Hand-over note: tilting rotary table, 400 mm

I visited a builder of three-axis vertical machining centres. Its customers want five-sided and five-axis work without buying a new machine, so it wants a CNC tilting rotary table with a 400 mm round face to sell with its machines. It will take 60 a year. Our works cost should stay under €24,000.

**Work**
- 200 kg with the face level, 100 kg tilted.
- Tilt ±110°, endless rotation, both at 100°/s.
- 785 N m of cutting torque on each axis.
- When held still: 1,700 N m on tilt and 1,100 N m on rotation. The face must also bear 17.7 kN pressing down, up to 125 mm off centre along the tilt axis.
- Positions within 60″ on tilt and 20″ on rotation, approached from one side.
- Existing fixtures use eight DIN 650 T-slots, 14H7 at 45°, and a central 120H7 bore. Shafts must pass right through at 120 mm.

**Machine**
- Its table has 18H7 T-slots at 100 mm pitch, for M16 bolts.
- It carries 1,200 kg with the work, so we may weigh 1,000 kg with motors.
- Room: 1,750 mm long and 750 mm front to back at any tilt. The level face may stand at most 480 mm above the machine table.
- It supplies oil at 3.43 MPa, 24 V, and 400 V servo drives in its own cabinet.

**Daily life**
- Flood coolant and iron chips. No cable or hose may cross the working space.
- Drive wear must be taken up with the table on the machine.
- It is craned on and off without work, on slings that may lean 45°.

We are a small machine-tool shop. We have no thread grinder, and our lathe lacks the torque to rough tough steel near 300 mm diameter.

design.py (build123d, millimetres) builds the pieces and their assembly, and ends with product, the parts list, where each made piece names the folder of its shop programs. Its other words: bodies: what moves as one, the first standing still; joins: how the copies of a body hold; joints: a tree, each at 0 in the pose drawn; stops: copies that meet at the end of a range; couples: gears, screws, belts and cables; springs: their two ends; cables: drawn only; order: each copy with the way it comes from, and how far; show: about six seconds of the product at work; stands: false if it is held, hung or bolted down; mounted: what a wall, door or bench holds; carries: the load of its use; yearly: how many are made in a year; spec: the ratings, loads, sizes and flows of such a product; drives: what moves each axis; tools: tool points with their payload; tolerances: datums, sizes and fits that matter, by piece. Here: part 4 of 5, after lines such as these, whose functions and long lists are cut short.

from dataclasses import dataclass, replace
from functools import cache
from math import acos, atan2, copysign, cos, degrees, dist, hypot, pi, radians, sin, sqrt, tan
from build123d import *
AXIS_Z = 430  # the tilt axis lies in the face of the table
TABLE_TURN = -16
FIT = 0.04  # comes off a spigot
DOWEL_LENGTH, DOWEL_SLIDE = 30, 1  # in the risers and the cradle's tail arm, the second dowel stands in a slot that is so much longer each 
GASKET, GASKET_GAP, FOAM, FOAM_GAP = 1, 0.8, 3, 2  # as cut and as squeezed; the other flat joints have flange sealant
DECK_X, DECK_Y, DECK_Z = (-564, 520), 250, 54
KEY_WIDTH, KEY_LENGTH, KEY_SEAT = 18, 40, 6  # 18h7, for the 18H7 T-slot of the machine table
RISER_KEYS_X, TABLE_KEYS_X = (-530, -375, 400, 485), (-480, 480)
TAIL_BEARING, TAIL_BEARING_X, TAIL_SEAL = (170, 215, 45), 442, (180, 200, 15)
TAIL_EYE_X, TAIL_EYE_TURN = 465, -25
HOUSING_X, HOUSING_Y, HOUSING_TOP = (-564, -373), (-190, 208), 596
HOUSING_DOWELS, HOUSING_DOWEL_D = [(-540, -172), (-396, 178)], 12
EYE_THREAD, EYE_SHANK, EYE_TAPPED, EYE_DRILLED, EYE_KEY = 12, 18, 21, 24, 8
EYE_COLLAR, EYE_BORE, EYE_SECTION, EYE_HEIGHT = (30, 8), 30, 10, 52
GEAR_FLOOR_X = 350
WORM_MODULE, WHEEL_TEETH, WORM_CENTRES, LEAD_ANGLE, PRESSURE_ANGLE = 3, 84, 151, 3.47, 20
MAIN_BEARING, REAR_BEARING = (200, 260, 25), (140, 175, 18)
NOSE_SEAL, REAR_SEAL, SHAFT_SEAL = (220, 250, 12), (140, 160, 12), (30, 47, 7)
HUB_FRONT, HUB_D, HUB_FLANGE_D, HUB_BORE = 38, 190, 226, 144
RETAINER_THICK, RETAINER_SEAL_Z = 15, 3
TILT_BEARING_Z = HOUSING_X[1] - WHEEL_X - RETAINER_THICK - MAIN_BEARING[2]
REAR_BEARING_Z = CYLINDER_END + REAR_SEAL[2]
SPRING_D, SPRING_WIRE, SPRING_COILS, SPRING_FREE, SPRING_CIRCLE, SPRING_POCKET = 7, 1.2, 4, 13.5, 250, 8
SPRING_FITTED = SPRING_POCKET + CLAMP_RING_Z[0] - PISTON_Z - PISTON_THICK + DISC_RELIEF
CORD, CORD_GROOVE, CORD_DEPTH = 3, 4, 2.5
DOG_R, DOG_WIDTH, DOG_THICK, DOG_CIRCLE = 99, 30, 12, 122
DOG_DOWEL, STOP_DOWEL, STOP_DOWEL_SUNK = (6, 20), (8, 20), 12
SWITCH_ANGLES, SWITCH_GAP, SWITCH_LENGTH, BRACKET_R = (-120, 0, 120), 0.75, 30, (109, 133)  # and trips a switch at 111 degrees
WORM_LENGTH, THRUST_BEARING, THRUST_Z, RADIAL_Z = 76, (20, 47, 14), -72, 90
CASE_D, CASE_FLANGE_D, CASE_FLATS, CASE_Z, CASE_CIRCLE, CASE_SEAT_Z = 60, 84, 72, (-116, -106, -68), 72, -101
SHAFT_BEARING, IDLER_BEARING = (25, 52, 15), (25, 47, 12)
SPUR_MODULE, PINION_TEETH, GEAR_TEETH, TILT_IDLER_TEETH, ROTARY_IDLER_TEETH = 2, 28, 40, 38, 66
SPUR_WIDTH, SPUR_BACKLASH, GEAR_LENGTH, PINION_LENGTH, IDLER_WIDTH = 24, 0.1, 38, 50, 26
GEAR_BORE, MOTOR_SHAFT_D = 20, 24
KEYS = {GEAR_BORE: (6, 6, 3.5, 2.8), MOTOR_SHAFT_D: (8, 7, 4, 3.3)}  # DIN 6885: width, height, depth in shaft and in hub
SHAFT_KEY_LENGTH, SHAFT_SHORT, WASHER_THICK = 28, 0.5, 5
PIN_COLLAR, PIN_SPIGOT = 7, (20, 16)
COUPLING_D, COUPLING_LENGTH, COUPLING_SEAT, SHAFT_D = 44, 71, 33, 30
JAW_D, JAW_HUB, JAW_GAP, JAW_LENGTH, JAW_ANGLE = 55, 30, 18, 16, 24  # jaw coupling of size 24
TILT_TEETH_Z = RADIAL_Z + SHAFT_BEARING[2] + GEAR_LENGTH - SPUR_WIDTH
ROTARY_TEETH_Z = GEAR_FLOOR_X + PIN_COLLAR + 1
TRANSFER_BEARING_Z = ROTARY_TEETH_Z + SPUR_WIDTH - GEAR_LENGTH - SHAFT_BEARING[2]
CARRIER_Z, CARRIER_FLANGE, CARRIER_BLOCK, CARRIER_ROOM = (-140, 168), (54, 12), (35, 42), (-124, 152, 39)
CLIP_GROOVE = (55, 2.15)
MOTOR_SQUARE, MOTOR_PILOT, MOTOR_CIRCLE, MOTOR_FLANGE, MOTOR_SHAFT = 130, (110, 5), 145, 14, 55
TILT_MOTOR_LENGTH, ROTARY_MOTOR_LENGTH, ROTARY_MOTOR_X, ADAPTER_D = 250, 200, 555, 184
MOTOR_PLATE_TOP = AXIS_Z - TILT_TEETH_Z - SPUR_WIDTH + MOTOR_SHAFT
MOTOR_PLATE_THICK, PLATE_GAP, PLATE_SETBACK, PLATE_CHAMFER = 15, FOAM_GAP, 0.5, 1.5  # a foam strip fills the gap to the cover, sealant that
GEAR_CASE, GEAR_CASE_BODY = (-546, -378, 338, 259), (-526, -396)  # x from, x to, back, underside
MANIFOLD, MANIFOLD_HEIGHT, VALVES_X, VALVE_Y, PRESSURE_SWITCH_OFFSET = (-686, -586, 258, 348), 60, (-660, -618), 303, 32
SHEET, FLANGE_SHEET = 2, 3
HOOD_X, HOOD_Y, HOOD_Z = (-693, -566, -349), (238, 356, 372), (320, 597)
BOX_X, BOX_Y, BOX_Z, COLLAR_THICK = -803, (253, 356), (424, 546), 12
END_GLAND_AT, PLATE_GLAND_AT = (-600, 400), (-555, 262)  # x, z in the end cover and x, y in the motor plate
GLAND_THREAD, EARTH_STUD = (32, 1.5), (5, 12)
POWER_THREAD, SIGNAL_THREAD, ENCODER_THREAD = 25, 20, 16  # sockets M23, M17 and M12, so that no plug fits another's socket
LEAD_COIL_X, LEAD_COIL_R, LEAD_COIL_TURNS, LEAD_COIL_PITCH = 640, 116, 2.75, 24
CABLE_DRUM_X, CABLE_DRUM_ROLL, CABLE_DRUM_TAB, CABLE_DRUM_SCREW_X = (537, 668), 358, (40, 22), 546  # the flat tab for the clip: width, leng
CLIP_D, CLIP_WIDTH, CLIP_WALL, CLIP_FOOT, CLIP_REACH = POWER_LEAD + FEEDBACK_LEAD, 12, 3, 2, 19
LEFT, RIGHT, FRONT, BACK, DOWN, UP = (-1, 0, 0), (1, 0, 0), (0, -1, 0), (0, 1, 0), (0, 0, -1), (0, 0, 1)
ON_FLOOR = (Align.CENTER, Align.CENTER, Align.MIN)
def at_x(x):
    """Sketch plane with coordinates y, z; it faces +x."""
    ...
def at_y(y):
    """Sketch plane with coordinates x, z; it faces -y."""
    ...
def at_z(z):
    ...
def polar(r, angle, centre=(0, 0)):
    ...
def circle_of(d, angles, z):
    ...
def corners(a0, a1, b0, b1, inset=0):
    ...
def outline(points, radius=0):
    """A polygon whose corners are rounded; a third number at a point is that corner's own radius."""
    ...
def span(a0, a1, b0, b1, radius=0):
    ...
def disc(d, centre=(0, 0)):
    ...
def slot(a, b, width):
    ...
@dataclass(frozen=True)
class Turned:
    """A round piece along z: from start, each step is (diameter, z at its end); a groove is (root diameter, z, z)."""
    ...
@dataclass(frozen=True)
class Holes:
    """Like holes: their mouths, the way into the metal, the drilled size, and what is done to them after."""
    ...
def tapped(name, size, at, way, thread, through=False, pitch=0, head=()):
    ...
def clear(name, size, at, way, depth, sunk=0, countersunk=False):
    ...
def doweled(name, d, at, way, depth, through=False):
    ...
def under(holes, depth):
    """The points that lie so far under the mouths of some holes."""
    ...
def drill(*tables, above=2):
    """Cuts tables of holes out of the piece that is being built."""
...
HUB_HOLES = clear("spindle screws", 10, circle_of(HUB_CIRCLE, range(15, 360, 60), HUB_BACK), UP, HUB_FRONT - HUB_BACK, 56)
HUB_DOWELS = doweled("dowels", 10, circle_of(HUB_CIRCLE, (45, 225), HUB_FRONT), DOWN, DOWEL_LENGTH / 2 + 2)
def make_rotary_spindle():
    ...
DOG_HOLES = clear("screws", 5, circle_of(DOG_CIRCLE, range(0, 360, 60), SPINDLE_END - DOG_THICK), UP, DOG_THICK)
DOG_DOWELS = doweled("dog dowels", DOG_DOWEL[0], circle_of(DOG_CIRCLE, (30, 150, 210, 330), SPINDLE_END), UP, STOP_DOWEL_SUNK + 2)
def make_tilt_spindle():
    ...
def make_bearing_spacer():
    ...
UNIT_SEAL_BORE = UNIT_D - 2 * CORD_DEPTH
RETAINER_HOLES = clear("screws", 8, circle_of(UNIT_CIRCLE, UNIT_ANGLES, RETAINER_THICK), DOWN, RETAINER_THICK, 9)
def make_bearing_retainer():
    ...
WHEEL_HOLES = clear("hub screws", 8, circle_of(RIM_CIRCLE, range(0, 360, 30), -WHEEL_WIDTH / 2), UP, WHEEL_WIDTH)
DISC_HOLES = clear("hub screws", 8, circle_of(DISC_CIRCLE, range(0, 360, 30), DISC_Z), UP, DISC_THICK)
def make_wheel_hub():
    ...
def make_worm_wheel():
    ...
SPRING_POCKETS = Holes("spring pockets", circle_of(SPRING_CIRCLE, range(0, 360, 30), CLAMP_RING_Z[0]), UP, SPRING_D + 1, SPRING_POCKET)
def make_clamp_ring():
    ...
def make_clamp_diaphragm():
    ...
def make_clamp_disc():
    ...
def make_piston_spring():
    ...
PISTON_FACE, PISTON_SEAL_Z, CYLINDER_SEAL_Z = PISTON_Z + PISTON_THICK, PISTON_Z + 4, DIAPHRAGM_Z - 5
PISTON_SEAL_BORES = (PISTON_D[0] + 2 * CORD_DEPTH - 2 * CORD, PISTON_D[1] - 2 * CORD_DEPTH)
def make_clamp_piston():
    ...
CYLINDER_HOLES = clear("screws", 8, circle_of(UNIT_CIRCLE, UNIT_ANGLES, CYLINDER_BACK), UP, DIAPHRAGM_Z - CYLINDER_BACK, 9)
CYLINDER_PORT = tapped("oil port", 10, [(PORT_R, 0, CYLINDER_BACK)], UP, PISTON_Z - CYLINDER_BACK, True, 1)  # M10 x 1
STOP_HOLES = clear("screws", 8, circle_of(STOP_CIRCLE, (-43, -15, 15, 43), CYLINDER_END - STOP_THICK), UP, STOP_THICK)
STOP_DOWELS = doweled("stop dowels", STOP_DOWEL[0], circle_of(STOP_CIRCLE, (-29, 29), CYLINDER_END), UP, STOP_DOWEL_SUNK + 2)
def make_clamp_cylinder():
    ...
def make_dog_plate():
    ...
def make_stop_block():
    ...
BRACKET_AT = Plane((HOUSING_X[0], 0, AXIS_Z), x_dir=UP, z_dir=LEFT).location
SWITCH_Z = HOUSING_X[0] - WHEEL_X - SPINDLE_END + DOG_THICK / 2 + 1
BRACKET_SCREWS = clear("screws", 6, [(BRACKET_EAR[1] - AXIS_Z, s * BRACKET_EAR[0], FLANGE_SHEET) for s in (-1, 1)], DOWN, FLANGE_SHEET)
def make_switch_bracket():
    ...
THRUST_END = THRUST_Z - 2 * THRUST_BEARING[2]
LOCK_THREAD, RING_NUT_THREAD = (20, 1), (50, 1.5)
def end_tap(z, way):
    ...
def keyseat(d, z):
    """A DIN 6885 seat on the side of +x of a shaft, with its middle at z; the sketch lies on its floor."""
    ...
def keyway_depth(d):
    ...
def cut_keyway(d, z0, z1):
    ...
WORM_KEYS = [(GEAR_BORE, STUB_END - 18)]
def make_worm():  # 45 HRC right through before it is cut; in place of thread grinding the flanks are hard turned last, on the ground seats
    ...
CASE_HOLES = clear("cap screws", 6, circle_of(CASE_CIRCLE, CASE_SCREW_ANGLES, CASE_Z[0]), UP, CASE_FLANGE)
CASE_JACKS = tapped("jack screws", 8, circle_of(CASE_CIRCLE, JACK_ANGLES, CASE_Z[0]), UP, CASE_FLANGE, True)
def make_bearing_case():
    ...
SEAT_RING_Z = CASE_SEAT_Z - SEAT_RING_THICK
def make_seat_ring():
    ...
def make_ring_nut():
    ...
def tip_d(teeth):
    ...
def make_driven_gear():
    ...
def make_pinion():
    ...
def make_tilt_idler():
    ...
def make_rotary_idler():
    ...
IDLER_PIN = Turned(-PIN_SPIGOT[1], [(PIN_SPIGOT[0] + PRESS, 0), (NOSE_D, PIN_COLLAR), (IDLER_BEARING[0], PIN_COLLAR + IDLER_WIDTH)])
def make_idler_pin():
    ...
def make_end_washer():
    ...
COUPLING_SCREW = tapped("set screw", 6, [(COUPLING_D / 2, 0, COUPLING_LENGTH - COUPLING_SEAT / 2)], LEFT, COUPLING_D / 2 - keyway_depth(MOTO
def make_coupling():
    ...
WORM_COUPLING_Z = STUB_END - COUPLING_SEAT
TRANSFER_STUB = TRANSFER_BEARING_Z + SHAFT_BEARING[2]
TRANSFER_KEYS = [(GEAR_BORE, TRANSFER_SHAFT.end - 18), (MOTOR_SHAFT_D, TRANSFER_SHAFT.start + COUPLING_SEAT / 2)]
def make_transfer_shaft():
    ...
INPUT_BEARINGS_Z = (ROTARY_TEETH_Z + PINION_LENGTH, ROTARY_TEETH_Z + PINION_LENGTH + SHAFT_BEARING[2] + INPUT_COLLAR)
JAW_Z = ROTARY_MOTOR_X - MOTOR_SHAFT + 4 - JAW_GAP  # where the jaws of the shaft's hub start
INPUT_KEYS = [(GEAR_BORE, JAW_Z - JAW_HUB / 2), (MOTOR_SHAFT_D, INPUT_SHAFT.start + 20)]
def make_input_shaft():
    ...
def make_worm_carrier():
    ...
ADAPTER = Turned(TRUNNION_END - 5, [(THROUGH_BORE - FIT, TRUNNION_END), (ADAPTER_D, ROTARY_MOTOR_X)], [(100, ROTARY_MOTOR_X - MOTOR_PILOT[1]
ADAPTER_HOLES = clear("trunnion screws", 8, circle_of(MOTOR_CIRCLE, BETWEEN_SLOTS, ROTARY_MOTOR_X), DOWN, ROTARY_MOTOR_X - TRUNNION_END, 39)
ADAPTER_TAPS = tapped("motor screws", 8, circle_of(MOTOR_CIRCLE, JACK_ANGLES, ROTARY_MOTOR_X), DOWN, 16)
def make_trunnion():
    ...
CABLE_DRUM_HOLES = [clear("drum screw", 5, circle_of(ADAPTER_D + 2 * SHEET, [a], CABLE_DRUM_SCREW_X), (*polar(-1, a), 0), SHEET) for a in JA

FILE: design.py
CABLE_DRUM_CLIP_HOLE = clear("clip", 5, [(ADAPTER_D / 2 + SHEET, -CABLE_DRUM_TAB[1] / 2, LEAD_COIL_X + CLIP_REACH)], LEFT, SHEET)
ADAPTER_RIM_TAPS = [tapped("drum screws", 5, under(holes, SHEET), holes.way, 10) for holes in CABLE_DRUM_HOLES]


def make_motor_adapter():
    return turned_piece(ADAPTER, ADAPTER_HOLES, ADAPTER_TAPS, *ADAPTER_RIM_TAPS)


def make_cable_drum():
    """A rolled sheet that keeps the leads off the motor. Its seam is open, so that it springs over the adapter."""
    (x0, x1), (width, length), r = CABLE_DRUM_X, CABLE_DRUM_TAB, ADAPTER_D / 2
    notch = degrees(length / r)
    with BuildPart() as drum:
        revolve(Plane.XZ * span(r, r + SHEET, x0, x1), Axis.Z, CABLE_DRUM_ROLL - notch)
        revolve(Plane.XZ * span(r, r + SHEET, x0, x1 - width - SHEET), Axis.Z, CABLE_DRUM_ROLL)
        extrude(at_z(x1) * span(r, r + SHEET, -length, 0), -width)
        drill(*CABLE_DRUM_HOLES, CABLE_DRUM_CLIP_HOLE)
    return drum.part


# ---------------------------------------------------------------- tilt gear case, motor plate and valve block

MOTOR_PLATE_HOLES = clear("gear case screws", 8, [(x, y, MOTOR_PLATE_TOP) for x, y in ((-524, 219), (-410, 219), (-517, 326), (-404, 326))], DOWN, MOTOR_PLATE_THICK, 9)
GEAR_CASE_TAPS = tapped("motor plate", 8, under(MOTOR_PLATE_HOLES, MOTOR_PLATE_THICK), DOWN, 16)
MOTOR_PLATE_DOWELS = doweled("gear case dowels", 8, [(x, 260, MOTOR_PLATE_TOP) for x, _, _ in MOTOR_PLATE_HOLES.at[2:]], DOWN, MOTOR_PLATE_THICK, True)
GEAR_CASE_TOP_DOWELS = doweled("motor plate dowels", 8, under(MOTOR_PLATE_DOWELS, MOTOR_PLATE_THICK), DOWN, DOWEL_LENGTH - MOTOR_PLATE_THICK + 3)
GEAR_CASE_PIN = Holes("idler pin", [(*TILT_IDLER_XY, GEAR_CASE_FLOOR)], DOWN, PIN_SPIGOT[0], PIN_SPIGOT[1] + 1, reamed=True)


def gear_case_outline():
    (x0, x1, back, _), (x2, x3), front = GEAR_CASE, GEAR_CASE_BODY, HOUSING_Y[1]
    ear = front + GEAR_CASE_EAR
    return outline([(x0, front), (x1, front), (x1, ear), (x3, ear, 11), (x3, back, 8), (x2, back, 8), (x2, ear, 11), (x0, ear)])


def gear_case_rooms():
    return [at_z(GEAR_CASE_FLOOR) * room for room in (disc(IDLER_ROOM, TILT_IDLER_XY), slot(TILT_IDLER_XY, TILT_MOTOR_XY, tip_d(PINION_TEETH) + 10))]


def make_gear_case():
    with BuildPart() as case:
        extrude(at_z(GEAR_CASE[3]) * gear_case_outline(), GEAR_CASE_TOP - GEAR_CASE[3])
        extrude(gear_case_rooms(), GEAR_CASE_TOP - GEAR_CASE_FLOOR, mode=Mode.SUBTRACT)
        drill(GEAR_CASE_HOLES, GEAR_CASE_DOWELS, GEAR_CASE_TAPS, GEAR_CASE_TOP_DOWELS, GEAR_CASE_PIN, above=11)
    return case.part


MANIFOLD_TOP = MOTOR_PLATE_TOP + MANIFOLD_HEIGHT
WORK_Z, PRESSURE_Z, TANK_Z = (MANIFOLD_TOP - depth for depth in (22, 34, 46))  # the three ways of a cartridge valve
SUPPLY_X = (sum(VALVES_X) / 2, MANIFOLD[1] - 12)  # tank, pressure
MANIFOLD_HOLES = clear("screws", 6, [(*p, MANIFOLD_TOP) for p in corners(*MANIFOLD, 8)], DOWN, MANIFOLD_HEIGHT, 6.5)
VALVE_PORTS = tapped("valves", PLUG_THREAD[0], [(x, VALVE_Y, MANIFOLD_TOP) for x in VALVES_X], DOWN, 13, pitch=PLUG_THREAD[1])
SWITCH_PORTS = tapped("pressure switches", 10, [(x, VALVE_Y + s * PRESSURE_SWITCH_OFFSET, MANIFOLD_TOP) for x in VALVES_X for s in (-1, 1)], DOWN, 10, pitch=1)
WORK_PORTS = tapped("clamp hoses", 10, [(x, MANIFOLD[2], WORK_Z) for x in VALVES_X], BACK, 9, pitch=1)
SUPPLY_PORTS = tapped("supply", SMALL_PLUG_THREAD[0], [(x, VALVE_Y, MOTOR_PLATE_TOP) for x in SUPPLY_X], UP, 11, pitch=SMALL_PLUG_THREAD[1])
GALLERY_PLUGS = tapped("gallery plugs", 8, [(MANIFOLD[0], VALVE_Y, z) for z in (PRESSURE_Z, TANK_Z)], RIGHT, 10)
GALLERIES = [replace(ports, name=name, at=ports.at[part], d=d, depth=depth, tap=0, thread=0, reamed=ports is VALVE_PORTS) for name, ports, part, d, depth in (
    ("valve bores", VALVE_PORTS, slice(2), 16, MANIFOLD_TOP - TANK_Z + 4),
    ("switch ways", SWITCH_PORTS, slice(4), 5, MANIFOLD_TOP - WORK_Z),
    ("work ways", WORK_PORTS, slice(2), 6, VALVE_Y + PRESSURE_SWITCH_OFFSET + 4 - MANIFOLD[2]),
    ("pressure way", GALLERY_PLUGS, slice(1), 6.8, SUPPLY_X[1] + 5 - MANIFOLD[0]),
    ("tank way", GALLERY_PLUGS, slice(1, 2), 6.8, VALVES_X[1] - MANIFOLD[0]),
    ("pressure riser", SUPPLY_PORTS, slice(1, 2), 6, PRESSURE_Z - MOTOR_PLATE_TOP))]
MANIFOLD_DRILLINGS = [MANIFOLD_HOLES, VALVE_PORTS, SWITCH_PORTS, WORK_PORTS, SUPPLY_PORTS, GALLERY_PLUGS, *GALLERIES]


def make_manifold():
    return flat_piece(at_z(MOTOR_PLATE_TOP) * span(*MANIFOLD), MANIFOLD_HEIGHT, *MANIFOLD_DRILLINGS)


MOTOR_PLATE_BORE = Holes("motor pilot", [(*TILT_MOTOR_XY, MOTOR_PLATE_TOP)], DOWN, tip_d(PINION_TEETH) + 6, MOTOR_PLATE_THICK, True, head=(MOTOR_PILOT[0], MOTOR_PILOT[1] + 1))
MOTOR_PLATE_PASSES = Holes("supply couplings", SUPPLY_PORTS.at, DOWN, 28, MOTOR_PLATE_THICK, True)
MOTOR_PLATE_TAPS = [tapped("motor screws", 8, [(*polar(MOTOR_CIRCLE / 2, a, TILT_MOTOR_XY), MOTOR_PLATE_TOP) for a in JACK_ANGLES], DOWN, MOTOR_PLATE_THICK, True),
                    tapped("manifold screws", 6, under(MANIFOLD_HOLES, MANIFOLD_HEIGHT), DOWN, MOTOR_PLATE_THICK, True)]
PLATE_GLAND_HOLE = tapped("gland", GLAND_THREAD[0], [(*PLATE_GLAND_AT, MOTOR_PLATE_TOP)], DOWN, MOTOR_PLATE_THICK, True, GLAND_THREAD[1])
MOTOR_PLATE_EDGE_TAPS = [tapped(holes.name, 5, under(holes, SHEET + PLATE_GAP), holes.way, 10) for holes in HOOD_SCREW_HOLES]


def motor_plate_outline():
    return at_z(GEAR_CASE_TOP) * hood_plan(SHEET + PLATE_GAP, PLATE_SETBACK)


def make_motor_plate():
    with BuildPart() as plate:
        extrude(motor_plate_outline(), MOTOR_PLATE_THICK)
        chamfer(plate.edges().group_by(Axis.Z)[-1], PLATE_CHAMFER)  # the cover's strip slides on over it
        drill(MOTOR_PLATE_BORE, MOTOR_PLATE_PASSES, MOTOR_PLATE_HOLES, MOTOR_PLATE_DOWELS, PLATE_GLAND_HOLE, *MOTOR_PLATE_TAPS, *MOTOR_PLATE_EDGE_TAPS)
    return plate.part


# ---------------------------------------------------------------- bought parts

HEADS = {"ISO4762": {3: (5.5, 3), 4: (7, 4), 5: (8.5, 5), 6: (10, 6), 8: (13, 8), 10: (16, 10), 12: (18, 12), 16: (24, 16)},
         "ISO7380": {3: (5.7, 1.65), 4: (7.6, 2.2), 5: (9.5, 2.75), 6: (10.5, 3.3), 8: (14, 4.4)}}
HEX_KEYS = {3: 2.5, 4: 3, 5: 4, 6: 5, 8: 6, 10: 8, 12: 10, 16: 14}
SPRING_WASHER, TAIL_WASHER, SEALING_WASHER = (16.2, 24.4, 3.5), (12.2, 18, 2.5), (8.7, 13, 1)
SHANK = 0.6  # the chamfer at the tip of a thread


def hexagon(flats):
    return outline([polar(flats / sqrt(3), a) for a in range(0, 360, 60)])


def socket_piece(section, top, key, depth):
    with BuildPart() as piece:
        revolve(Plane.XZ * section, Axis.Z)
        extrude(at_z(top) * hexagon(key), -depth, mode=Mode.SUBTRACT)
    return piece.part


def shank(size, length):
    return [(0, -length), (size / 2 - SHANK, -length), (size / 2, SHANK - length)]


@cache
def make_screw(standard, size, length):
    key = HEX_KEYS[size] if standard == "ISO4762" else 0.62 * size if standard != "ISO4026" else size / 2
    if standard == "ISO4026":
        return socket_piece(outline(shank(size, length) + [(size / 2, 0), (0, 0)]), 0, key, 0.4 * size)
    if standard == "ISO10642":
        return socket_piece(outline(shank(size, length) + [(size / 2, -0.62 * size), (1.12 * size, 0), (0, 0)]), 0, key, 0.4 * size)
    d, height = HEADS[standard][size]
    crown = [(d / 2, 0.9 * height), (0.45 * d, height)] if standard == "ISO4762" else [(d / 2, 0.15 * height), (0.4 * d, 0.7 * height), (0.28 * d, height)]
    return socket_piece(outline(shank(size, length) + [(size / 2, 0), (d / 2, 0), *crown, (0, height)]), height, key, 0.55 * height)


def ring(bore, outside, width, start=0, chamfer=0.6):
    return turned_piece(Turned(start, [(outside, start + width)], [(bore, start + width)], chamfer=chamfer))


def raceway(size, play):
    bore_d, outside, width = size
    d = bore_d + (0.5 if size in (MAIN_BEARING, THRUST_BEARING) else 0.34) * (outside - bore_d) + play
    return [(d, width / 3 - play / 2), (d + 4, 2 * width / 3 + play / 2), (d, width)]


@cache
def make_inner_ring(size):
    return turned_piece(Turned(0, raceway(size, -0.05), [size[::2]], chamfer=0.6))


@cache
def make_outer_ring(size):
    (d, start), (groove_d, end), _ = raceway(size, 0.05)
    return turned_piece(Turned(0, [size[1:]], [(d, size[2])], inner_grooves=[(groove_d, start, end)], chamfer=0.6))


@cache
def make_lip_seal(size):
    """DIN 3760 AS: the main lip points to -z, toward the oil, and the dust lip the other way."""
    (r0, r1), width = (size[0] / 2, size[1] / 2), size[2]
    section = outline([(r1 - 0.5, 0), (r1, 0.5), (r1, width), (r0, width), (r0, width - 0.6), (r0 + 1.5, width - 2), (r0, width / 3 + 0.5), (r0, width / 3 - 0.5),
                       (r0 + 1.5, 2), (r0 + 3.5, 2), (r0 + 4.5, width - 3), (r1 - 2.5, width - 3), (r1 - 2.5, 0)])
    with BuildPart() as seal:
        revolve(Plane.XZ * section, Axis.Z)
    return seal.part


@cache
def make_o_ring(bore):
    with BuildPart() as seal:
        Torus((bore + CORD) / 2, CORD / 2)
    return seal.part


def make_access_seal():
    path = access_seal_line().outer_wire().moved(Pos(Y=-CORD / 2))
    with BuildPart() as seal:
        sweep(Plane(path @ 0, z_dir=path % 0) * disc(CORD), path)
    return seal.part


def make_bore_cap():
    d, width = BORE_CAP
    return turned_piece(Turned(0, [(d, width)], [(0, 3), (d - 6, width)], chamfer=0))


def key_shape(d):
    """It stands on the floor of its seat in a shaft along z."""
    return Solid.extrude(keyseat(d, 0), (KEYS[d][1], 0, 0))


@cache
def make_shaft_key(d):
    with BuildPart() as key:
        add(key_shape(d))
    return key.part


def make_circlip():
    return flat_piece((disc(CLIP_GROOVE[0]) - disc(46.5, (1, 0)) - span(0, 30, -4, 4)).faces()[0], 2)


def make_lock_nut():
    with BuildPart() as nut:
        revolve(Turned(0, [(32, 6)], [(LOCK_THREAD[0], 6)]).section(), Axis.Z)
        with PolarLocations(16, 4):
            Box(4, 4, 6, align=ON_FLOOR, mode=Mode.SUBTRACT)
    return nut.part


@cache
def make_nut(size, flats, height):
    return flat_piece((hexagon(flats) - disc(size)).faces()[0], height)


@cache
def make_dowel(d, length):
    return turned_piece(Turned(0, [(d, length)], chamfer=d / 10))


def jaws(angles, width):
    """Sectors of the coupling's rim."""
    rim = disc(JAW_D) - disc(JAW_D - 21)
    return [(rim & outline([(0, 0), polar(JAW_D, a - width / 2), polar(JAW_D, a + width / 2)])).faces()[0] for a in angles]


JAW_SCREW = tapped("set screw", 6, [(JAW_D / 2, 0, -JAW_HUB / 2)], LEFT, JAW_D / 2 - keyway_depth(MOTOR_SHAFT_D), True)

def make_jaw_hub(d, first_jaw, *tables):
    with BuildPart() as hub:
        revolve(Turned(-JAW_HUB, [(JAW_D, 0)], [(d, 0)], chamfer=0).section(), Axis.Z)
        extrude(jaws(range(first_jaw, 360, 90), JAW_ANGLE), JAW_LENGTH)
        cut_keyway(d, -JAW_HUB, 0)
        drill(*tables)
    return hub.part


def make_spider():
    with BuildPart() as spider:
        extrude(at_z(JAW_GAP - JAW_LENGTH) * (disc(JAW_D) - disc(JAW_D / 2) - jaws(range(0, 360, 45), JAW_ANGLE)).faces()[0], 2 * JAW_LENGTH - JAW_GAP)
        with PolarLocations(JAW_D / 2 - 5, 8, 22.5):  # pips keep it off the faces of the hubs
            Cylinder(2, JAW_GAP, align=ON_FLOOR)
    return spider.part


MOTOR_HOLES = clear("screws", 8, circle_of(MOTOR_CIRCLE, JACK_ANGLES, -MOTOR_FLANGE), UP, MOTOR_FLANGE)
MOTOR_ENCODER, MOTOR_PLUG_Y, ROTOR_LENGTH = (104, 40), -88, 120


def motor_plugs(length):
    """Where the power and the encoder lead leave the motor."""
    return [(0, MOTOR_PLUG_Y, MOTOR_ENCODER[1] + 30 - length), (0, MOTOR_PLUG_Y, MOTOR_ENCODER[1] / 2 - length)]


@cache
def make_servo_stator(length):
    half = MOTOR_SQUARE / 2
    channels = [slot(polar(MOTOR_CIRCLE / 2, a), polar(MOTOR_CIRCLE, a), 18) for a in JACK_ANGLES]
    with BuildPart() as stator:
        extrude(span(-half, half, -half, half, 10), -MOTOR_FLANGE)
        extrude(at_z(-MOTOR_FLANGE) * (span(1 - half, half - 1, 1 - half, half - 1, 12) - channels).faces()[0], MOTOR_FLANGE + MOTOR_ENCODER[1] - length)
        revolve(Turned(-length, [(MOTOR_ENCODER[0], MOTOR_ENCODER[1] - length + 1), (MOTOR_PILOT[0] - FIT, MOTOR_PILOT[1])]).section(), Axis.Z)
        for (x, y, z), d in zip(motor_plugs(length), (28, 22)):
            extrude(at_y(y) * disc(d, (x, z)), -45)
        bore((0, 0, MOTOR_PILOT[1]), DOWN, [(60, 2), (SHAFT_D + 0.1, MOTOR_PILOT[1] + ROTOR_LENGTH + 0.1)], 0)
        drill(MOTOR_HOLES)
    return stator.part


ROTOR_TAP = end_tap(MOTOR_SHAFT, DOWN)


def make_servo_rotor():
    with BuildPart() as rotor:
        revolve(Turned(-ROTOR_LENGTH, [(SHAFT_D, MOTOR_PILOT[1]), (MOTOR_SHAFT_D, MOTOR_SHAFT)]).section(), Axis.Z)
        add(key_shape(MOTOR_SHAFT_D).moved(Pos(0, 0, MOTOR_SHAFT - 18)))
        drill(ROTOR_TAP)
    return rotor.part


@cache
def make_eyebolt():
    """The ring turns on a captive socket screw, whose head lies in the foot of the eye."""
    (d, height), head = EYE_COLLAR, EYE_HEIGHT - EYE_SECTION - EYE_BORE + 2
    collar = [(EYE_THREAD / 2, 0), (d / 2, 0), (d / 2, height - 1), (d / 2 - 1, height), (EYE_KEY, height + 2), (EYE_KEY, head), (0, head)]
    with BuildPart() as eye:
        revolve(Plane.XZ * outline(shank(EYE_THREAD, EYE_SHANK) + collar), Axis.Z)
        with Locations(Plane.YZ * Pos(0, EYE_HEIGHT - EYE_SECTION - EYE_BORE / 2)):
            Torus((EYE_BORE + EYE_SECTION) / 2, EYE_SECTION / 2)
        extrude(at_z(head + 1) * hexagon(EYE_KEY), -EYE_KEY, mode=Mode.SUBTRACT)
    return eye.part


@cache
def make_oil_plug(size, collar, length):
    """DIN 908."""
    d, height = collar
    return socket_piece(outline(shank(size, length) + [(size / 2, 0), (d / 2, 0), (d / 2, height - 0.5), (d / 2 - 0.5, height), (0, height)]), height, size // 2, height + 3)


def fitting(thread, flats, *body):
    """A male thread (size, length), a hexagon (across flats, height) and round steps (diameter, z at its end)."""
    with BuildPart() as piece:
        revolve(Turned(-thread[1], [(thread[0], 0), (flats[0] - 1, flats[1]), *body]).section(), Axis.Z)
        extrude(at_z(1) * hexagon(flats[0]), flats[1] - 1)
    return piece.part


VALVE_HEIGHT, PRESSURE_SWITCH_HEIGHT, ELBOW_OUTLET = 66, 44, (20, 0, 7)


def make_grease_cup():
    return fitting((10, 6), (13, 4), (11, 9), (21, 17), (12, 21))


GLASS_THREAD = 9


def make_sight_glass():
    with BuildPart() as glass:
        add(fitting((PLUG_THREAD[0], GLASS_THREAD), (24, 7)))
        extrude(at_z(7) * disc(15), -1.5, mode=Mode.SUBTRACT)
    return glass.part


def make_grease_nipple():
    return fitting((6, 5), (8, 3), (4.5, 6), (6.5, 9))


def make_solenoid_valve():
    with BuildPart() as valve:
        add(fitting((PLUG_THREAD[0], 10), (24, 10), (36, VALVE_HEIGHT - 8), (18, VALVE_HEIGHT)))
        necks = [(12, z - MANIFOLD_TOP - 3.5, z - MANIFOLD_TOP + 3.5) for z in (WORK_Z, PRESSURE_Z)]  # the oil passes round them
        revolve(Turned(TANK_Z - MANIFOLD_TOP + 4, [(GALLERIES[0].d - 0.1, 0)], grooves=necks).section(), Axis.Z)
    return valve.part


def make_pressure_switch():
    return fitting((10, 8), (19, 12), (20, PRESSURE_SWITCH_HEIGHT - 8), (12, PRESSURE_SWITCH_HEIGHT))


def make_supply_coupling():
    return fitting((SMALL_PLUG_THREAD[0], 8), (19, 24), (12, 30), (10, 33), (12, 38))


def make_banjo():
    with BuildPart() as banjo:
        revolve(Turned(-7, [(10, 0), (16, 13)]).section(), Axis.Z)
        extrude(at_x(0) * disc(9, ELBOW_OUTLET[1:]), ELBOW_OUTLET[0])
        extrude(at_z(13) * hexagon(5), -3, mode=Mode.SUBTRACT)
    return banjo.part


def make_proximity_switch():
    return turned_piece(Turned(0, [(8, SWITCH_LENGTH)]))


SOCKET_LENGTH = 12


@cache
def make_socket(size):
    return turned_piece(Turned(-SOCKET_LENGTH, [(size, 0), (size + 7, 3), (size + 1, 16)], [(0, 5), (size - 4, 16)], chamfer=0))


def make_blanking_plug():
    d = HOOD_DRIVER_HOLES.d
    return turned_piece(Turned(-SHEET - 2.5, [(d + 1.2, -SHEET), (d, 0), (d + 5, 1.5)], [(d - 3, 0), (0, 1.5)], chamfer=0))


def make_clinch_nut():
    shank_d, shank_length, d, height = CLINCH_NUT
    return turned_piece(Turned(-shank_length, [(shank_d, 0), (d, height)], [(4, height)], chamfer=0))


TERMINAL_STRIP = (52, 18, 14)
TERMINAL_HOLES = clear("screws", 4, [(s * TERMINAL_PITCH / 2, 0, TERMINAL_STRIP[2]) for s in (-1, 1)], DOWN, TERMINAL_STRIP[2])


def make_terminal_strip():
    with BuildPart() as strip:
        Box(*TERMINAL_STRIP, align=ON_FLOOR)
        with Locations((0, 0, TERMINAL_STRIP[2])), GridLocations(3.6, 8, 8, 2):
            Box(2.4, 5, 6, mode=Mode.SUBTRACT)
        drill(TERMINAL_HOLES)
    return strip.part


GLAND_LENGTH, GLAND_HEIGHT = 10, 30


def make_cable_gland():
    with BuildPart() as gland:
        add(fitting((GLAND_THREAD[0], GLAND_LENGTH), (36, 7), (GLAND_THREAD[0], 12), (35, GLAND_HEIGHT)))
        extrude(disc(25), GLAND_HEIGHT, both=True, mode=Mode.SUBTRACT)
    return gland.part


def make_cable_bush():
    return turned_piece(Turned(-COLLAR_THICK, [(BUSH_D, 0), (BUSH_D + 5, 2)], [(BUSH_D - 4, 2)]))


def make_cover_strip():
    band = (hood_plan(SHEET) - hood_plan(SHEET + FOAM, -1)).faces()[0]
    return flat_piece(at_z(GEAR_CASE_TOP) * band, MOTOR_PLATE_THICK, *(replace(holes, depth=SHEET + FOAM) for holes in HOOD_SCREW_HOLES))


def make_cable_clip():
    """It stands on its foot with the screw's hole on z; the leads pass along y."""
    loop = (-CLIP_REACH, CLIP_D / 2 + CLIP_WALL)
    section = disc(CLIP_D + 2 * CLIP_WALL, loop) + span(-CLIP_REACH, CLIP_WIDTH / 2, 0, CLIP_FOOT) - disc(CLIP_D, loop)
    with BuildPart() as clip:
        extrude(at_y(0) * section.faces()[0], CLIP_WIDTH / 2, both=True)
        drill(clear("screw", 5, [(0, 0, CLIP_FOOT)], DOWN, CLIP_FOOT))
    return clip.part


def make_earth_stud():
    size, length = EARTH_STUD
    with BuildPart() as stud:
        revolve(Plane.XZ * outline([(r, -z) for r, z in shank(size, length) + [(size / 2, 0), (0, 0)]]), Axis.Z)
    return stud.part


# ---------------------------------------------------------------- where everything sits; in each pair the tilt axis comes first

TILT, ROTARY = 0, 1
FLIP = Rot(180, 0, 0)
STANDING = Pos(Z=KEY_HEIGHT - KEY_SEAT)  # the two lower keys, which go into the T-slot of the machine table, stand on the floor
TURNED_TABLE = Rot(0, 0, TABLE_TURN)
UNITS = (TILT_UNIT, ROTARY_UNIT)
SPINDLES = (TILT_UNIT, ROTARY_UNIT * TURNED_TABLE)
NOSES = (TILT_UNIT * Pos(Z=TILT_BEARING_Z), ROTARY_UNIT * Pos(Z=HUB_FRONT))
RETAINERS = [nose * Pos(Z=MAIN_BEARING[2]) for nose in NOSES]
CYLINDERS = (TILT_UNIT, ROTARY_UNIT * Rot(Z=180))
TRAINS = (TILT_TRAIN, ROTARY_TRAIN)
WORM_CAPS = (TILT_CAP_AT, ROTARY_CAP_AT)
WORM_TURNS = (0, WHEEL_TEETH * TABLE_TURN)
WORMS = [train * Rot(Z=turn) for train, turn in zip(TRAINS, WORM_TURNS)]
IDLER_TEETH, IDLER_AT, PINION_AT = (TILT_IDLER_TEETH, ROTARY_IDLER_TEETH), (TILT_IDLER, ROTARY_IDLER), (TILT_PINION, ROTARY_PINION)


def meshing(angle, teeth, centre, other_teeth, other_centre):
    """The angle at which another gear meshes with this one."""
    toward = degrees(atan2(other_centre[1] - centre[1], other_centre[0] - centre[0]))
    return toward + 180 - 180 / other_teeth + (toward - angle) * teeth / other_teeth


IDLER_TURNS = [meshing(turn, GEAR_TEETH, (0, 0), teeth, at) for turn, teeth, at in zip(WORM_TURNS, IDLER_TEETH, IDLER_AT)]
PINION_SHAFTS = [train * Pos(*at) * Rot(Z=meshing(turn, teeth, idler, PINION_TEETH, at)) for train, turn, teeth, idler, at in zip(TRAINS, IDLER_TURNS, IDLER_TEETH, IDLER_AT, PINION_AT)]
GEARS = [worm * Pos(Z=z + SPUR_WIDTH) * FLIP for worm, z in zip(WORMS, (TILT_TEETH_Z, ROTARY_TEETH_Z))]
PINIONS = (PINION_SHAFTS[TILT] * Pos(Z=TILT_TEETH_Z + SPUR_WIDTH) * FLIP, PINION_SHAFTS[ROTARY] * Pos(Z=ROTARY_TEETH_Z))
PINS = (TILT_TRAIN * Pos(*TILT_IDLER, AXIS_Z - GEAR_CASE_FLOOR) * FLIP, ROTARY_TRAIN * Pos(*ROTARY_IDLER, GEAR_FLOOR_X))
IDLERS = [pin * Pos(Z=PIN_COLLAR) * Rot(Z=sense * turn) for pin, turn, sense in zip(PINS, IDLER_TURNS, (-1, 1))]
ROTORS = (PINION_SHAFTS[TILT] * Pos(Z=AXIS_Z - MOTOR_PLATE_TOP), PINION_SHAFTS[ROTARY] * Pos(Z=ROTARY_MOTOR_X) * FLIP)
STATORS = (TILT_TRAIN * Pos(*TILT_PINION, AXIS_Z - MOTOR_PLATE_TOP), ON_TILT_AXIS * Pos(Z=ROTARY_MOTOR_X) * Rot(Y=180))
COUPLING_AT = WORMS[ROTARY] * Pos(Z=WORM_COUPLING_Z)
SHAFT_HUB_AT = PINION_SHAFTS[ROTARY] * Pos(Z=JAW_Z)
MOTOR_HUB_AT = SHAFT_HUB_AT * Pos(Z=JAW_GAP) * FLIP
END_WASHERS = [place for gear, pin, pinion in zip(GEARS, PINS, PINIONS) for place in (gear * FLIP, pin * Pos(Z=IDLER_PIN.end), pinion * FLIP)]
TERMINAL_AT = Plane((HOOD_X[0] + SHEET, BOX_MIDDLE[0], TERMINAL_Z), x_dir=BACK, z_dir=RIGHT).location
PROXIMITY_AT = [BRACKET_AT * Rot(Z=a) * Pos(DOG_R + SWITCH_GAP, 0, SWITCH_Z) * Rot(Y=90) for a in SWITCH_ANGLES]
LOCATING_KEYS = [Pos(x, 0, DECK_Z - KEY_SEAT) for x in RISER_KEYS_X] + [Pos(x, 0, KEY_SEAT) * FLIP for x in TABLE_KEYS_X]


def within(frames, *places):
    """Each of the places in each of the frames; a number stands for a shift along z."""
    return [frame * (place if isinstance(place, Location) else Pos(Z=place)) for frame in frames for place in places]


def seats(*tables):
    return [place for holes in tables for place in holes.places()]


def dowels(holes, sunk):
    """Dowels that stand so deep in these holes."""
    return within(seats(holes), -sunk)


def turned_to(place, way):
    """The place, turned about its z until its x points this way."""
    return Plane(place.position, x_dir=way, z_dir=place.z_axis.direction).location


THRUST_BEARINGS = within(WORMS, THRUST_Z - THRUST_BEARING[2], THRUST_END)
SHAFT_BEARINGS = within(WORMS, RADIAL_Z) + [WORMS[ROTARY] * Pos(Z=TRANSFER_BEARING_Z)] + within([PINION_SHAFTS[ROTARY]], *INPUT_BEARINGS_Z)
SHAFT_SEALS = [TILT_TRAIN * Pos(Z=RADIAL_Z - 3 - SHAFT_SEAL[2]), ROTARY_TRAIN * Pos(Z=TRANSFER_BEARING_Z - 1 - SHAFT_SEAL[2])]
IDLER_BEARINGS = within(IDLERS, 0, IDLER_WIDTH - IDLER_BEARING[2])
CIRCLIPS = [ROTARY_TRAIN * Pos(Z=TRANSFER_STUB), ON_TILT_AXIS * Pos(Z=INPUT_BEARINGS_Z[0]) * FLIP]
SMALL_KEYS = within(WORMS, WORM_KEYS[0][1]) + [WORMS[ROTARY] * Pos(Z=TRANSFER_KEYS[0][1]), PINION_SHAFTS[ROTARY] * Pos(Z=INPUT_KEYS[0][1])]
LARGE_KEYS = [WORMS[ROTARY] * Pos(Z=TRANSFER_KEYS[1][1]), PINION_SHAFTS[ROTARY] * Pos(Z=INPUT_KEYS[1][1])]
SPRINGS = within(UNITS, *(Pos(*p) for p in under(SPRING_POCKETS, SPRING_POCKET - SPRING_FITTED)))
CARRIER_PINS = within([ROTARY_TRAIN], *(place * FLIP for place in seats(CARRIER_DOWELS)))
HOUSING_PINS = dowels(TILT_RISER_DOWELS, DOWEL_LENGTH / 2) + dowels(TAIL_RISER_DOWELS, DOWEL_LENGTH / 2)
GEAR_CASE_PINS = dowels(HOUSING_BACK_HOLES[1], DOWEL_LENGTH / 2) + dowels(MOTOR_PLATE_DOWELS, DOWEL_LENGTH + 1)
HUB_PINS = within(SPINDLES, *dowels(HUB_DOWELS, DOWEL_LENGTH / 2))
DOG_PINS = within([TILT_UNIT], *dowels(DOG_DOWELS, STOP_DOWEL_SUNK))
STOP_PINS = within([TILT_UNIT], *dowels(STOP_DOWELS, STOP_DOWEL_SUNK))
BANJOS = [turned_to(place, way) for place, way in zip(within(CYLINDERS, *seats(CYLINDER_PORT)) + seats(WORK_PORTS), (BACK, LEFT, UP, UP))]
SOCKETS = seats(*BOX_SOCKET_HOLES, *TAIL_SOCKET_HOLES)
SIGNAL_SOCKETS, ENCODER_SOCKETS, POWER_SOCKETS = SOCKETS[:1], SOCKETS[1::3], SOCKETS[2:4]
TIE_SCREWS = seats(END_TIE_HOLES, BOX_TIE_HOLE)
CABLE_CLIPS = [turned_to(place, RIGHT) for place in within([ON_TILT_AXIS], *seats(CABLE_DRUM_CLIP_HOLE)) + seats(TAIL_CLIP_HOLE)]
GLANDS = seats(END_GLAND_HOLE, PLATE_GLAND_HOLE)
EARTH_STUDS = within(seats(BOX_EARTH_HOLE, TAIL_EARTH_HOLE), FLIP)
BUSH_AT = Plane((COLLAR_X, *BOX_CABLE_WAY), z_dir=LEFT).location
*EYEBOLTS, TAIL_EYEBOLT = (turned_to(place, RIGHT) for place in seats(HOUSING_EYE_HOLES, TAIL_EYE_HOLE))
OIL_PLUGS = seats(HOUSING_FILLER, CRADLE_DRAIN, CRADLE_GREASE_PLUG, *HOUSING_DRAINS, CRADLE_FILLER)
PORT_PLUGS = seats(HOUSING_TOP_PLUGS, TAIL_PLUG_HOLE)
CYLINDER_SEATS = within(seats(CYLINDER_HOLES), SEALING_WASHER[2])
WASHER_SEATS = [place for unit, retainer in zip(UNITS, RETAINERS) for place in within([unit], *seats(CYLINDER_HOLES)) + within([retainer], *seats(RETAINER_HOLES))]
SWITCH_NUTS = within(PROXIMITY_AT, *(r - DOG_R - SWITCH_GAP for r in (BRACKET_R[0] - 4, BRACKET_R[0] + FLANGE_SHEET)))
SET_SCREW_LENGTH, JACK_LENGTH, PORT_PLUG_LENGTH = 6, 16, 12


def on_key(holes):
    """A set screw that bears on the key of a 24 mm shaft."""
    _, height, depth, _ = KEYS[MOTOR_SHAFT_D]
    return holes.places(MOTOR_SHAFT_D / 2 - depth + height + SET_SCREW_LENGTH - holes.at[0][0])[0]


CAP, BUTTON, SUNK, SET = "ISO4762", "ISO7380", "ISO10642", "ISO4026"
SCREWS = {  # standard, size, length, places; screws and ring nuts are set with thread locker, plugs with thread sealant
    "Key screw": (CAP, 6, 16, within(LOCATING_KEYS, *seats(KEY_HOLE))),
    "Foot screw": (CAP, 16, 70, within(seats(TILT_FOOT_HOLES, TAIL_FOOT_HOLES), SPRING_WASHER[2])),
    "Housing screw": (CAP, 12, 45, seats(RISER_HOUSING_HOLES)),
    "Tail foot screw": (CAP, 12, 50, TAIL_HOUSING_FEET.places(TAIL_WASHER[2])),
    "Data plate screw": (BUTTON, 3, 8, within([RISER_LEFT_FACE], *seats(DATA_PLATE_HOLES))),
    "Access plate screw": (CAP, 5, 10, seats(HOUSING_PLATE_HOLES, CRADLE_PLATE_HOLES)),
    "Top plate screw": (SUNK, 4, 10, seats(TOP_PLATE_HOLES)),
    "Worm cap screw": (SUNK, 4, 12, within(WORM_CAPS, *seats(WORM_CAP_HOLES))),
    "Core plug": (SET, 16, 10, seats(*HOUSING_PLUGGED_HOLES, HOUSING_FIN_PLUGS)),
    "Pad plug": (SET, 10, 10, PAD_PLUG_HOLES.places(-1)),
    "Tail ring screw": (CAP, 6, 16, within([ON_TILT_AXIS], *seats(TAIL_RING_HOLES))),
    "Retainer screw": (CAP, 8, 20, within(RETAINERS, *RETAINER_HOLES.places(SEALING_WASHER[2]))),
    "Hub screw": (CAP, 10, 45, within(SPINDLES, *seats(HUB_HOLES))),
    "Wheel screw": (CAP, 8, 50, within(SPINDLES, *seats(WHEEL_HOLES))),
    "Disc screw": (BUTTON, 8, 12, within(SPINDLES, *seats(DISC_HOLES))),

    "Cylinder screw": (CAP, 8, 40, within(UNITS, *(p for p, a in zip(CYLINDER_SEATS, UNIT_ANGLES) if a not in BESIDE_WORM))),
    "Short cylinder screw": (CAP, 8, 25, within(UNITS, *(p for p, a in zip(CYLINDER_SEATS, UNIT_ANGLES) if a in BESIDE_WORM))),
    "Case screw": (CAP, 6, 30, within(TRAINS, *seats(CASE_HOLES))),
    "Jack screw": (SET, 8, JACK_LENGTH, within(TRAINS, *CASE_JACKS.places(JACK_LENGTH - SEAT_RING_Z + CASE_Z[0]))),
    "End screw": (SUNK, 6, 20, within(END_WASHERS, WASHER_THICK)),
    "Coupling screw": (SET, 6, SET_SCREW_LENGTH, [COUPLING_AT * on_key(COUPLING_SCREW), MOTOR_HUB_AT * on_key(JAW_SCREW)]),
    "Motor screw": (CAP, 8, 25, within(STATORS, *seats(MOTOR_HOLES))),
    "Carrier screw": (CAP, 6, 20, within([ROTARY_TRAIN], *seats(CARRIER_HOLES))),
    "Arm screw": (CAP, 10, 30, seats(DRIVE_ARM_HOLES, TAIL_ARM_HOLES)),
    "Arm cover screw": (SUNK, 6, 16, seats(ARM_COVER_HOLES)),
    "Bottom cover screw": (BUTTON, 5, 10, seats(BOTTOM_COVER_HOLES)),
    "Adapter screw": (CAP, 8, 45, within([ON_TILT_AXIS], *seats(ADAPTER_HOLES))),
    "Faceplate screw": (CAP, 10, 35, within([TURNED_TABLE], *seats(FACEPLATE_HOLES))),
    "Sleeve screw": (CAP, 4, 35, within([TURNED_TABLE], *seats(SLEEVE_HOLES))),
    "Dog screw": (CAP, 5, 20, within([TILT_UNIT], *seats(DOG_HOLES))),
    "Stop screw": (CAP, 8, 30, within([TILT_UNIT], *seats(STOP_HOLES))),
    "Bracket screw": (BUTTON, 6, 12, within([BRACKET_AT], *seats(BRACKET_SCREWS))),
    "Gear case screw": (CAP, 8, 35, seats(GEAR_CASE_HOLES)),
    "Motor plate screw": (CAP, 8, 20, seats(MOTOR_PLATE_HOLES)),
    "Manifold screw": (CAP, 6, 65, seats(MANIFOLD_HOLES)),
    "Gallery plug": (SET, 8, 8, seats(GALLERY_PLUGS)),
    "End cover screw": (BUTTON, 5, 12, seats(END_FLANGE_HOLES)),
    "Motor cover screw": (BUTTON, 5, 12, seats(*HOOD_SCREW_HOLES)),
    "Cover frame screw": (CAP, 6, 16, seats(HOOD_FRAME_HOLES)),
    "Hatch screw": (BUTTON, 4, 10, seats(HATCH_HOLES)),
    "Tie screw": (CAP, 5, 12, TIE_SCREWS),
    "Clip screw": (BUTTON, 5, 12, within(CABLE_CLIPS, CLIP_FOOT)),
    "Drum screw": (BUTTON, 5, 10, within([ON_TILT_AXIS], *seats(*CABLE_DRUM_HOLES))),
    "Collar screw": (BUTTON, 4, 12, seats(HOOD_COLLAR_HOLES)),
    "Terminal screw": (BUTTON, 4, 25, within([TERMINAL_AT], *seats(TERMINAL_HOLES))),
    "Box screw": (BUTTON, 4, 8, seats(*BOX_SCREW_HOLES)),
    "Tail cover screw": (CAP, 6, 12, seats(TAIL_PLATE_HOLES)),
    "Tail lid screw": (BUTTON, 4, 10, seats(TAIL_LID_HOLES))}


def at(places, piece):
    return [STANDING * place * piece for place in places]


def screws(name):
    *size, places = SCREWS[name]
    return at(places, make_screw(*size))


if __name__ == "__main__":
    assembly = Compound(children=[
        STANDING * make_base_plate(),  # Base plate
        *at(LOCATING_KEYS, make_locating_key()),  # Locating key
        STANDING * make_tilt_riser(),  # Tilt riser
        STANDING * RISER_LEFT_FACE * make_data_plate(),  # Data plate
        STANDING * make_tail_riser(),  # Tail riser
        STANDING * make_tilt_housing(),  # Tilt housing
        STANDING * make_housing_access_plate(),  # Housing access plate
        STANDING * make_top_plate(),  # Top plate
        *at(WORM_CAPS, make_worm_cap()),  # Worm cap
        STANDING * make_top_gasket(),  # Top gasket
        *at(WORM_CAPS, make_cap_gasket()),  # Cap gasket
        STANDING * make_tail_housing(),  # Tail housing
        STANDING * ON_TILT_AXIS * make_tail_ring(),  # Tail ring
        STANDING * make_cradle(),  # Cradle
        STANDING * make_cradle_access_plate(),  # Cradle access plate
        STANDING * make_arm_cover(),  # Arm cover
        STANDING * make_bottom_cover(),  # Bottom cover
        STANDING * TURNED_TABLE * make_faceplate(),  # Faceplate
        STANDING * TURNED_TABLE * make_centre_sleeve(),  # Centre sleeve
        STANDING * SPINDLES[TILT] * make_tilt_spindle(),  # Tilt spindle
        STANDING * SPINDLES[TILT] * make_bearing_spacer(),  # Bearing spacer
        STANDING * SPINDLES[TILT] * make_dog_plate(),  # Dog plate
        STANDING * TILT_UNIT * make_stop_block(),  # Stop block
        STANDING * SPINDLES[ROTARY] * make_rotary_spindle(),  # Rotary spindle
        *at(RETAINERS, make_bearing_retainer()),  # Bearing retainer
        *at(SPINDLES, make_wheel_hub()),  # Wheel hub
        *at(SPINDLES, make_worm_wheel()),  # Worm wheel
        *at(SPINDLES, make_clamp_disc()),  # Clamp disc
        *at(UNITS, make_clamp_ring()),  # Clamp ring
        *at(UNITS, make_clamp_diaphragm()),  # Clamp diaphragm
        *at(UNITS, make_clamp_piston()),  # Clamp piston
        *at(CYLINDERS, make_clamp_cylinder()),  # Clamp cylinder
        *at(SPRINGS, make_piston_spring()),  # Piston spring
        *at(WORMS, make_worm()),  # Worm
        *at(TRAINS, make_bearing_case()),  # Bearing case
        *at(TRAINS, make_seat_ring()),  # Seat ring
        *at(TRAINS, make_ring_nut()),  # Ring nut
        *at(GEARS, make_driven_gear()),  # Driven gear
        STANDING * IDLERS[TILT] * make_tilt_idler(),  # Tilt idler
        STANDING * IDLERS[ROTARY] * make_rotary_idler(),  # Rotary idler
        *at(PINS, make_idler_pin()),  # Idler pin
        *at(PINIONS, make_pinion()),  # Pinion
        *at(END_WASHERS, make_end_washer()),  # End washer
        STANDING * ROTARY_TRAIN * make_worm_carrier(),  # Worm carrier
        STANDING * WORMS[ROTARY] * make_transfer_shaft(),  # Transfer shaft
        STANDING * PINION_SHAFTS[ROTARY] * make_input_shaft(),  # Input shaft
        STANDING * COUPLING_AT * make_coupling(),  # Coupling
        STANDING * ON_TILT_AXIS * make_trunnion(),  # Trunnion
        STANDING * ON_TILT_AXIS * make_motor_adapter(),  # Motor adapter
        STANDING * ON_TILT_AXIS * make_cable_drum(),  # Cable drum
        STANDING * make_gear_case(),  # Gear case
        STANDING * make_motor_plate(),  # Motor plate
        STANDING * make_manifold(),  # Manifold
        STANDING * BRACKET_AT * make_switch_bracket(),  # Switch bracket
        STANDING * make_end_cover_wall(),  # End cover wall
        STANDING * make_end_cover_floor(),  # End cover floor
        STANDING * make_end_cover_lid(),  # End cover lid
        STANDING * make_end_cover_flange(),  # End cover flange
        STANDING * make_motor_cover_wall(),  # Motor cover wall
        STANDING * make_motor_cover_roof(),  # Motor cover roof
        STANDING * make_motor_cover_frame(),  # Motor cover frame
        STANDING * make_roof_plate(),  # Roof plate
        STANDING * make_cover_gasket(),  # Cover gasket
        STANDING * make_hatch(),  # Hatch
        STANDING * make_hatch_gasket(),  # Hatch gasket
        STANDING * make_box_gasket(),  # Box gasket
        STANDING * make_box_collar(),  # Box collar
        STANDING * make_connector_box_wall(),  # Connector box wall
        STANDING * make_connector_box_floor(),  # Connector box floor
        STANDING * make_connector_box_lid(),  # Connector box lid
        STANDING * make_tail_cover_wall(),  # Tail cover wall
        STANDING * make_tail_cover_floor(),  # Tail cover floor
        STANDING * make_tail_cover_plate(),  # Tail cover plate
        STANDING * make_tail_cover_frame(),  # Tail cover frame
        STANDING * make_tail_cover_lid(),  # Tail cover lid
        STANDING * make_lid_gasket(),  # Lid gasket
        STANDING * STATORS[TILT] * make_servo_stator(TILT_MOTOR_LENGTH),  # Tilt stator
        STANDING * ROTORS[TILT] * make_servo_rotor(),  # Tilt rotor
        STANDING * STATORS[ROTARY] * make_servo_stator(ROTARY_MOTOR_LENGTH),  # Rotary stator
        STANDING * ROTORS[ROTARY] * make_servo_rotor(),  # Rotary rotor
        STANDING * SHAFT_HUB_AT * make_jaw_hub(GEAR_BORE, 0),  # Shaft hub
        STANDING * SHAFT_HUB_AT * make_spider(),  # Spider
        STANDING * MOTOR_HUB_AT * make_jaw_hub(MOTOR_SHAFT_D, 45, JAW_SCREW),  # Motor hub
        *at(NOSES, make_inner_ring(MAIN_BEARING)),  # Main bearing inner ring
        *at(NOSES, make_outer_ring(MAIN_BEARING)),  # Main bearing outer ring
        *at(within(UNITS, REAR_BEARING_Z), make_inner_ring(REAR_BEARING)),  # Rear bearing inner ring
        *at(within(UNITS, REAR_BEARING_Z), make_outer_ring(REAR_BEARING)),  # Rear bearing outer ring
        STANDING * ON_TILT_AXIS * Pos(Z=TAIL_BEARING_X) * make_inner_ring(TAIL_BEARING),  # Tail bearing inner ring
        STANDING * ON_TILT_AXIS * Pos(Z=TAIL_BEARING_X) * make_outer_ring(TAIL_BEARING),  # Tail bearing outer ring
        *at(THRUST_BEARINGS, make_inner_ring(THRUST_BEARING)),  # Thrust bearing inner ring
        *at(THRUST_BEARINGS, make_outer_ring(THRUST_BEARING)),  # Thrust bearing outer ring
        *at(SHAFT_BEARINGS, make_inner_ring(SHAFT_BEARING)),  # Shaft bearing inner ring
        *at(SHAFT_BEARINGS, make_outer_ring(SHAFT_BEARING)),  # Shaft bearing outer ring
        *at(IDLER_BEARINGS, make_inner_ring(IDLER_BEARING)),  # Idler bearing inner ring
        *at(IDLER_BEARINGS, make_outer_ring(IDLER_BEARING)),  # Idler bearing outer ring
        *at(within(RETAINERS, RETAINER_THICK - NOSE_SEAL[2]), make_lip_seal(NOSE_SEAL)),  # Nose seal
        *at(within(UNITS, Pos(Z=REAR_BEARING_Z) * FLIP), make_lip_seal(REAR_SEAL)),  # Rear seal
        STANDING * ON_TILT_AXIS * Pos(Z=TAIL_SEAL_X + TAIL_SEAL[2]) * FLIP * make_lip_seal(TAIL_SEAL),  # Tail seal
        *at(SHAFT_SEALS, make_lip_seal(SHAFT_SEAL)),  # Shaft seal
        *at(within(UNITS, PISTON_SEAL_Z), make_o_ring(PISTON_SEAL_BORES[0])),  # Inner piston seal
        *at(within(UNITS, PISTON_SEAL_Z), make_o_ring(PISTON_SEAL_BORES[1])),  # Outer piston seal
        *at(within(UNITS, CYLINDER_SEAL_Z), make_o_ring(UNIT_SEAL_BORE)),  # Cylinder seal
        *at(within(RETAINERS, RETAINER_SEAL_Z), make_o_ring(UNIT_SEAL_BORE)),  # Retainer seal
        STANDING * make_access_seal(),  # Access seal
        STANDING * Pos(WORM_AT_FOOT) * make_bore_cap(),  # Bore cap
        *at(within(WORMS, Pos(Z=THRUST_END) * FLIP), make_lock_nut()),  # Lock nut
        *at(SMALL_KEYS, make_shaft_key(GEAR_BORE)),  # Small key
        *at(LARGE_KEYS, make_shaft_key(MOTOR_SHAFT_D)),  # Large key
        *at(CIRCLIPS, make_circlip()),  # Circlip
        *at(STOP_PINS, make_dowel(*STOP_DOWEL)),  # Stop pin
        *at(DOG_PINS, make_dowel(*DOG_DOWEL)),  # Dog dowel
        *at(CARRIER_PINS, make_dowel(CARRIER_DOWELS.d, 2 * CARRIER_FLANGE[1])),  # Carrier dowel
        *at(HOUSING_PINS, make_dowel(HOUSING_DOWEL_D, DOWEL_LENGTH)),  # Housing dowel
        *at(dowels(ARM_DOWELS, ARM_DOWEL_SUNK), make_dowel(ARM_DOWELS.d, DOWEL_LENGTH)),  # Arm dowel
        *at(GEAR_CASE_PINS, make_dowel(GEAR_CASE_DOWELS.d, DOWEL_LENGTH)),  # Gear case dowel
        *at(HUB_PINS, make_dowel(HUB_DOWELS.d, DOWEL_LENGTH)),  # Hub dowel
        *at(seats(TILT_FOOT_HOLES, TAIL_FOOT_HOLES), ring(*SPRING_WASHER, chamfer=0.3)),  # Foot washer
        *at(seats(TAIL_HOUSING_FEET), ring(*TAIL_WASHER, chamfer=0.3)),  # Tail foot washer
        *at(WASHER_SEATS, ring(*SEALING_WASHER, chamfer=0)),  # Sealing washer
        *at(EYEBOLTS, make_eyebolt()),  # Eyebolt
        STANDING * TAIL_EYEBOLT * Rot(0, 0, TAIL_EYE_TURN) * make_eyebolt(),  # Tail eyebolt
        STANDING * seats(TAIL_NIPPLE_HOLE)[0] * make_grease_nipple(),  # Grease nipple
        *at(OIL_PLUGS, make_oil_plug(PLUG_THREAD[0], (25, 4), 14)),  # Oil plug
        *at(PORT_PLUGS, make_oil_plug(SMALL_PLUG_THREAD[0], (19, 3), PORT_PLUG_LENGTH)),  # Port plug
        STANDING * seats(TAIL_CUP_HOLE)[0] * make_grease_cup(),  # Grease cup
        STANDING * ROTARY_TRAIN * seats(CARRIER_GLASS)[0] * make_sight_glass(),  # Sight glass
        *at(BANJOS, make_banjo()),  # Banjo
        *at(seats(VALVE_PORTS), make_solenoid_valve()),  # Solenoid valve
        *at(seats(SWITCH_PORTS), make_pressure_switch()),  # Pressure switch
        *at(seats(SUPPLY_PORTS), make_supply_coupling()),  # Supply coupling
        *at(PROXIMITY_AT, make_proximity_switch()),  # Proximity switch
        *at(SWITCH_NUTS, make_nut(8, 13, 4)),  # Switch nut
        *at(POWER_SOCKETS, make_socket(POWER_THREAD)),  # Socket
        *at(within(POWER_SOCKETS, -SHEET - 4), make_nut(POWER_THREAD, POWER_THREAD + 5, 4)),  # Socket nut
        *at(SIGNAL_SOCKETS, make_socket(SIGNAL_THREAD)),  # Signal socket
        *at(within(SIGNAL_SOCKETS, -SHEET - 4), make_nut(SIGNAL_THREAD, SIGNAL_THREAD + 4, 4)),  # Signal socket nut
        *at(ENCODER_SOCKETS, make_socket(ENCODER_THREAD)),  # Encoder socket
        *at(within(ENCODER_SOCKETS, -SHEET - 4), make_nut(ENCODER_THREAD, ENCODER_THREAD + 3, 4)),  # Encoder socket nut
        *at(seats(HOOD_DRIVER_HOLES), make_blanking_plug()),  # Blanking plug

        *at(seats(HOOD_CLINCH_HOLES), make_clinch_nut()),  # Clinch nut
        *at(within(TIE_SCREWS, Pos(Z=-SHEET) * FLIP), make_nut(5, 8, 4.7)),  # Tie nut
        STANDING * TERMINAL_AT * make_terminal_strip(),  # Terminal strip
        *at(GLANDS, make_cable_gland()),  # Cable gland
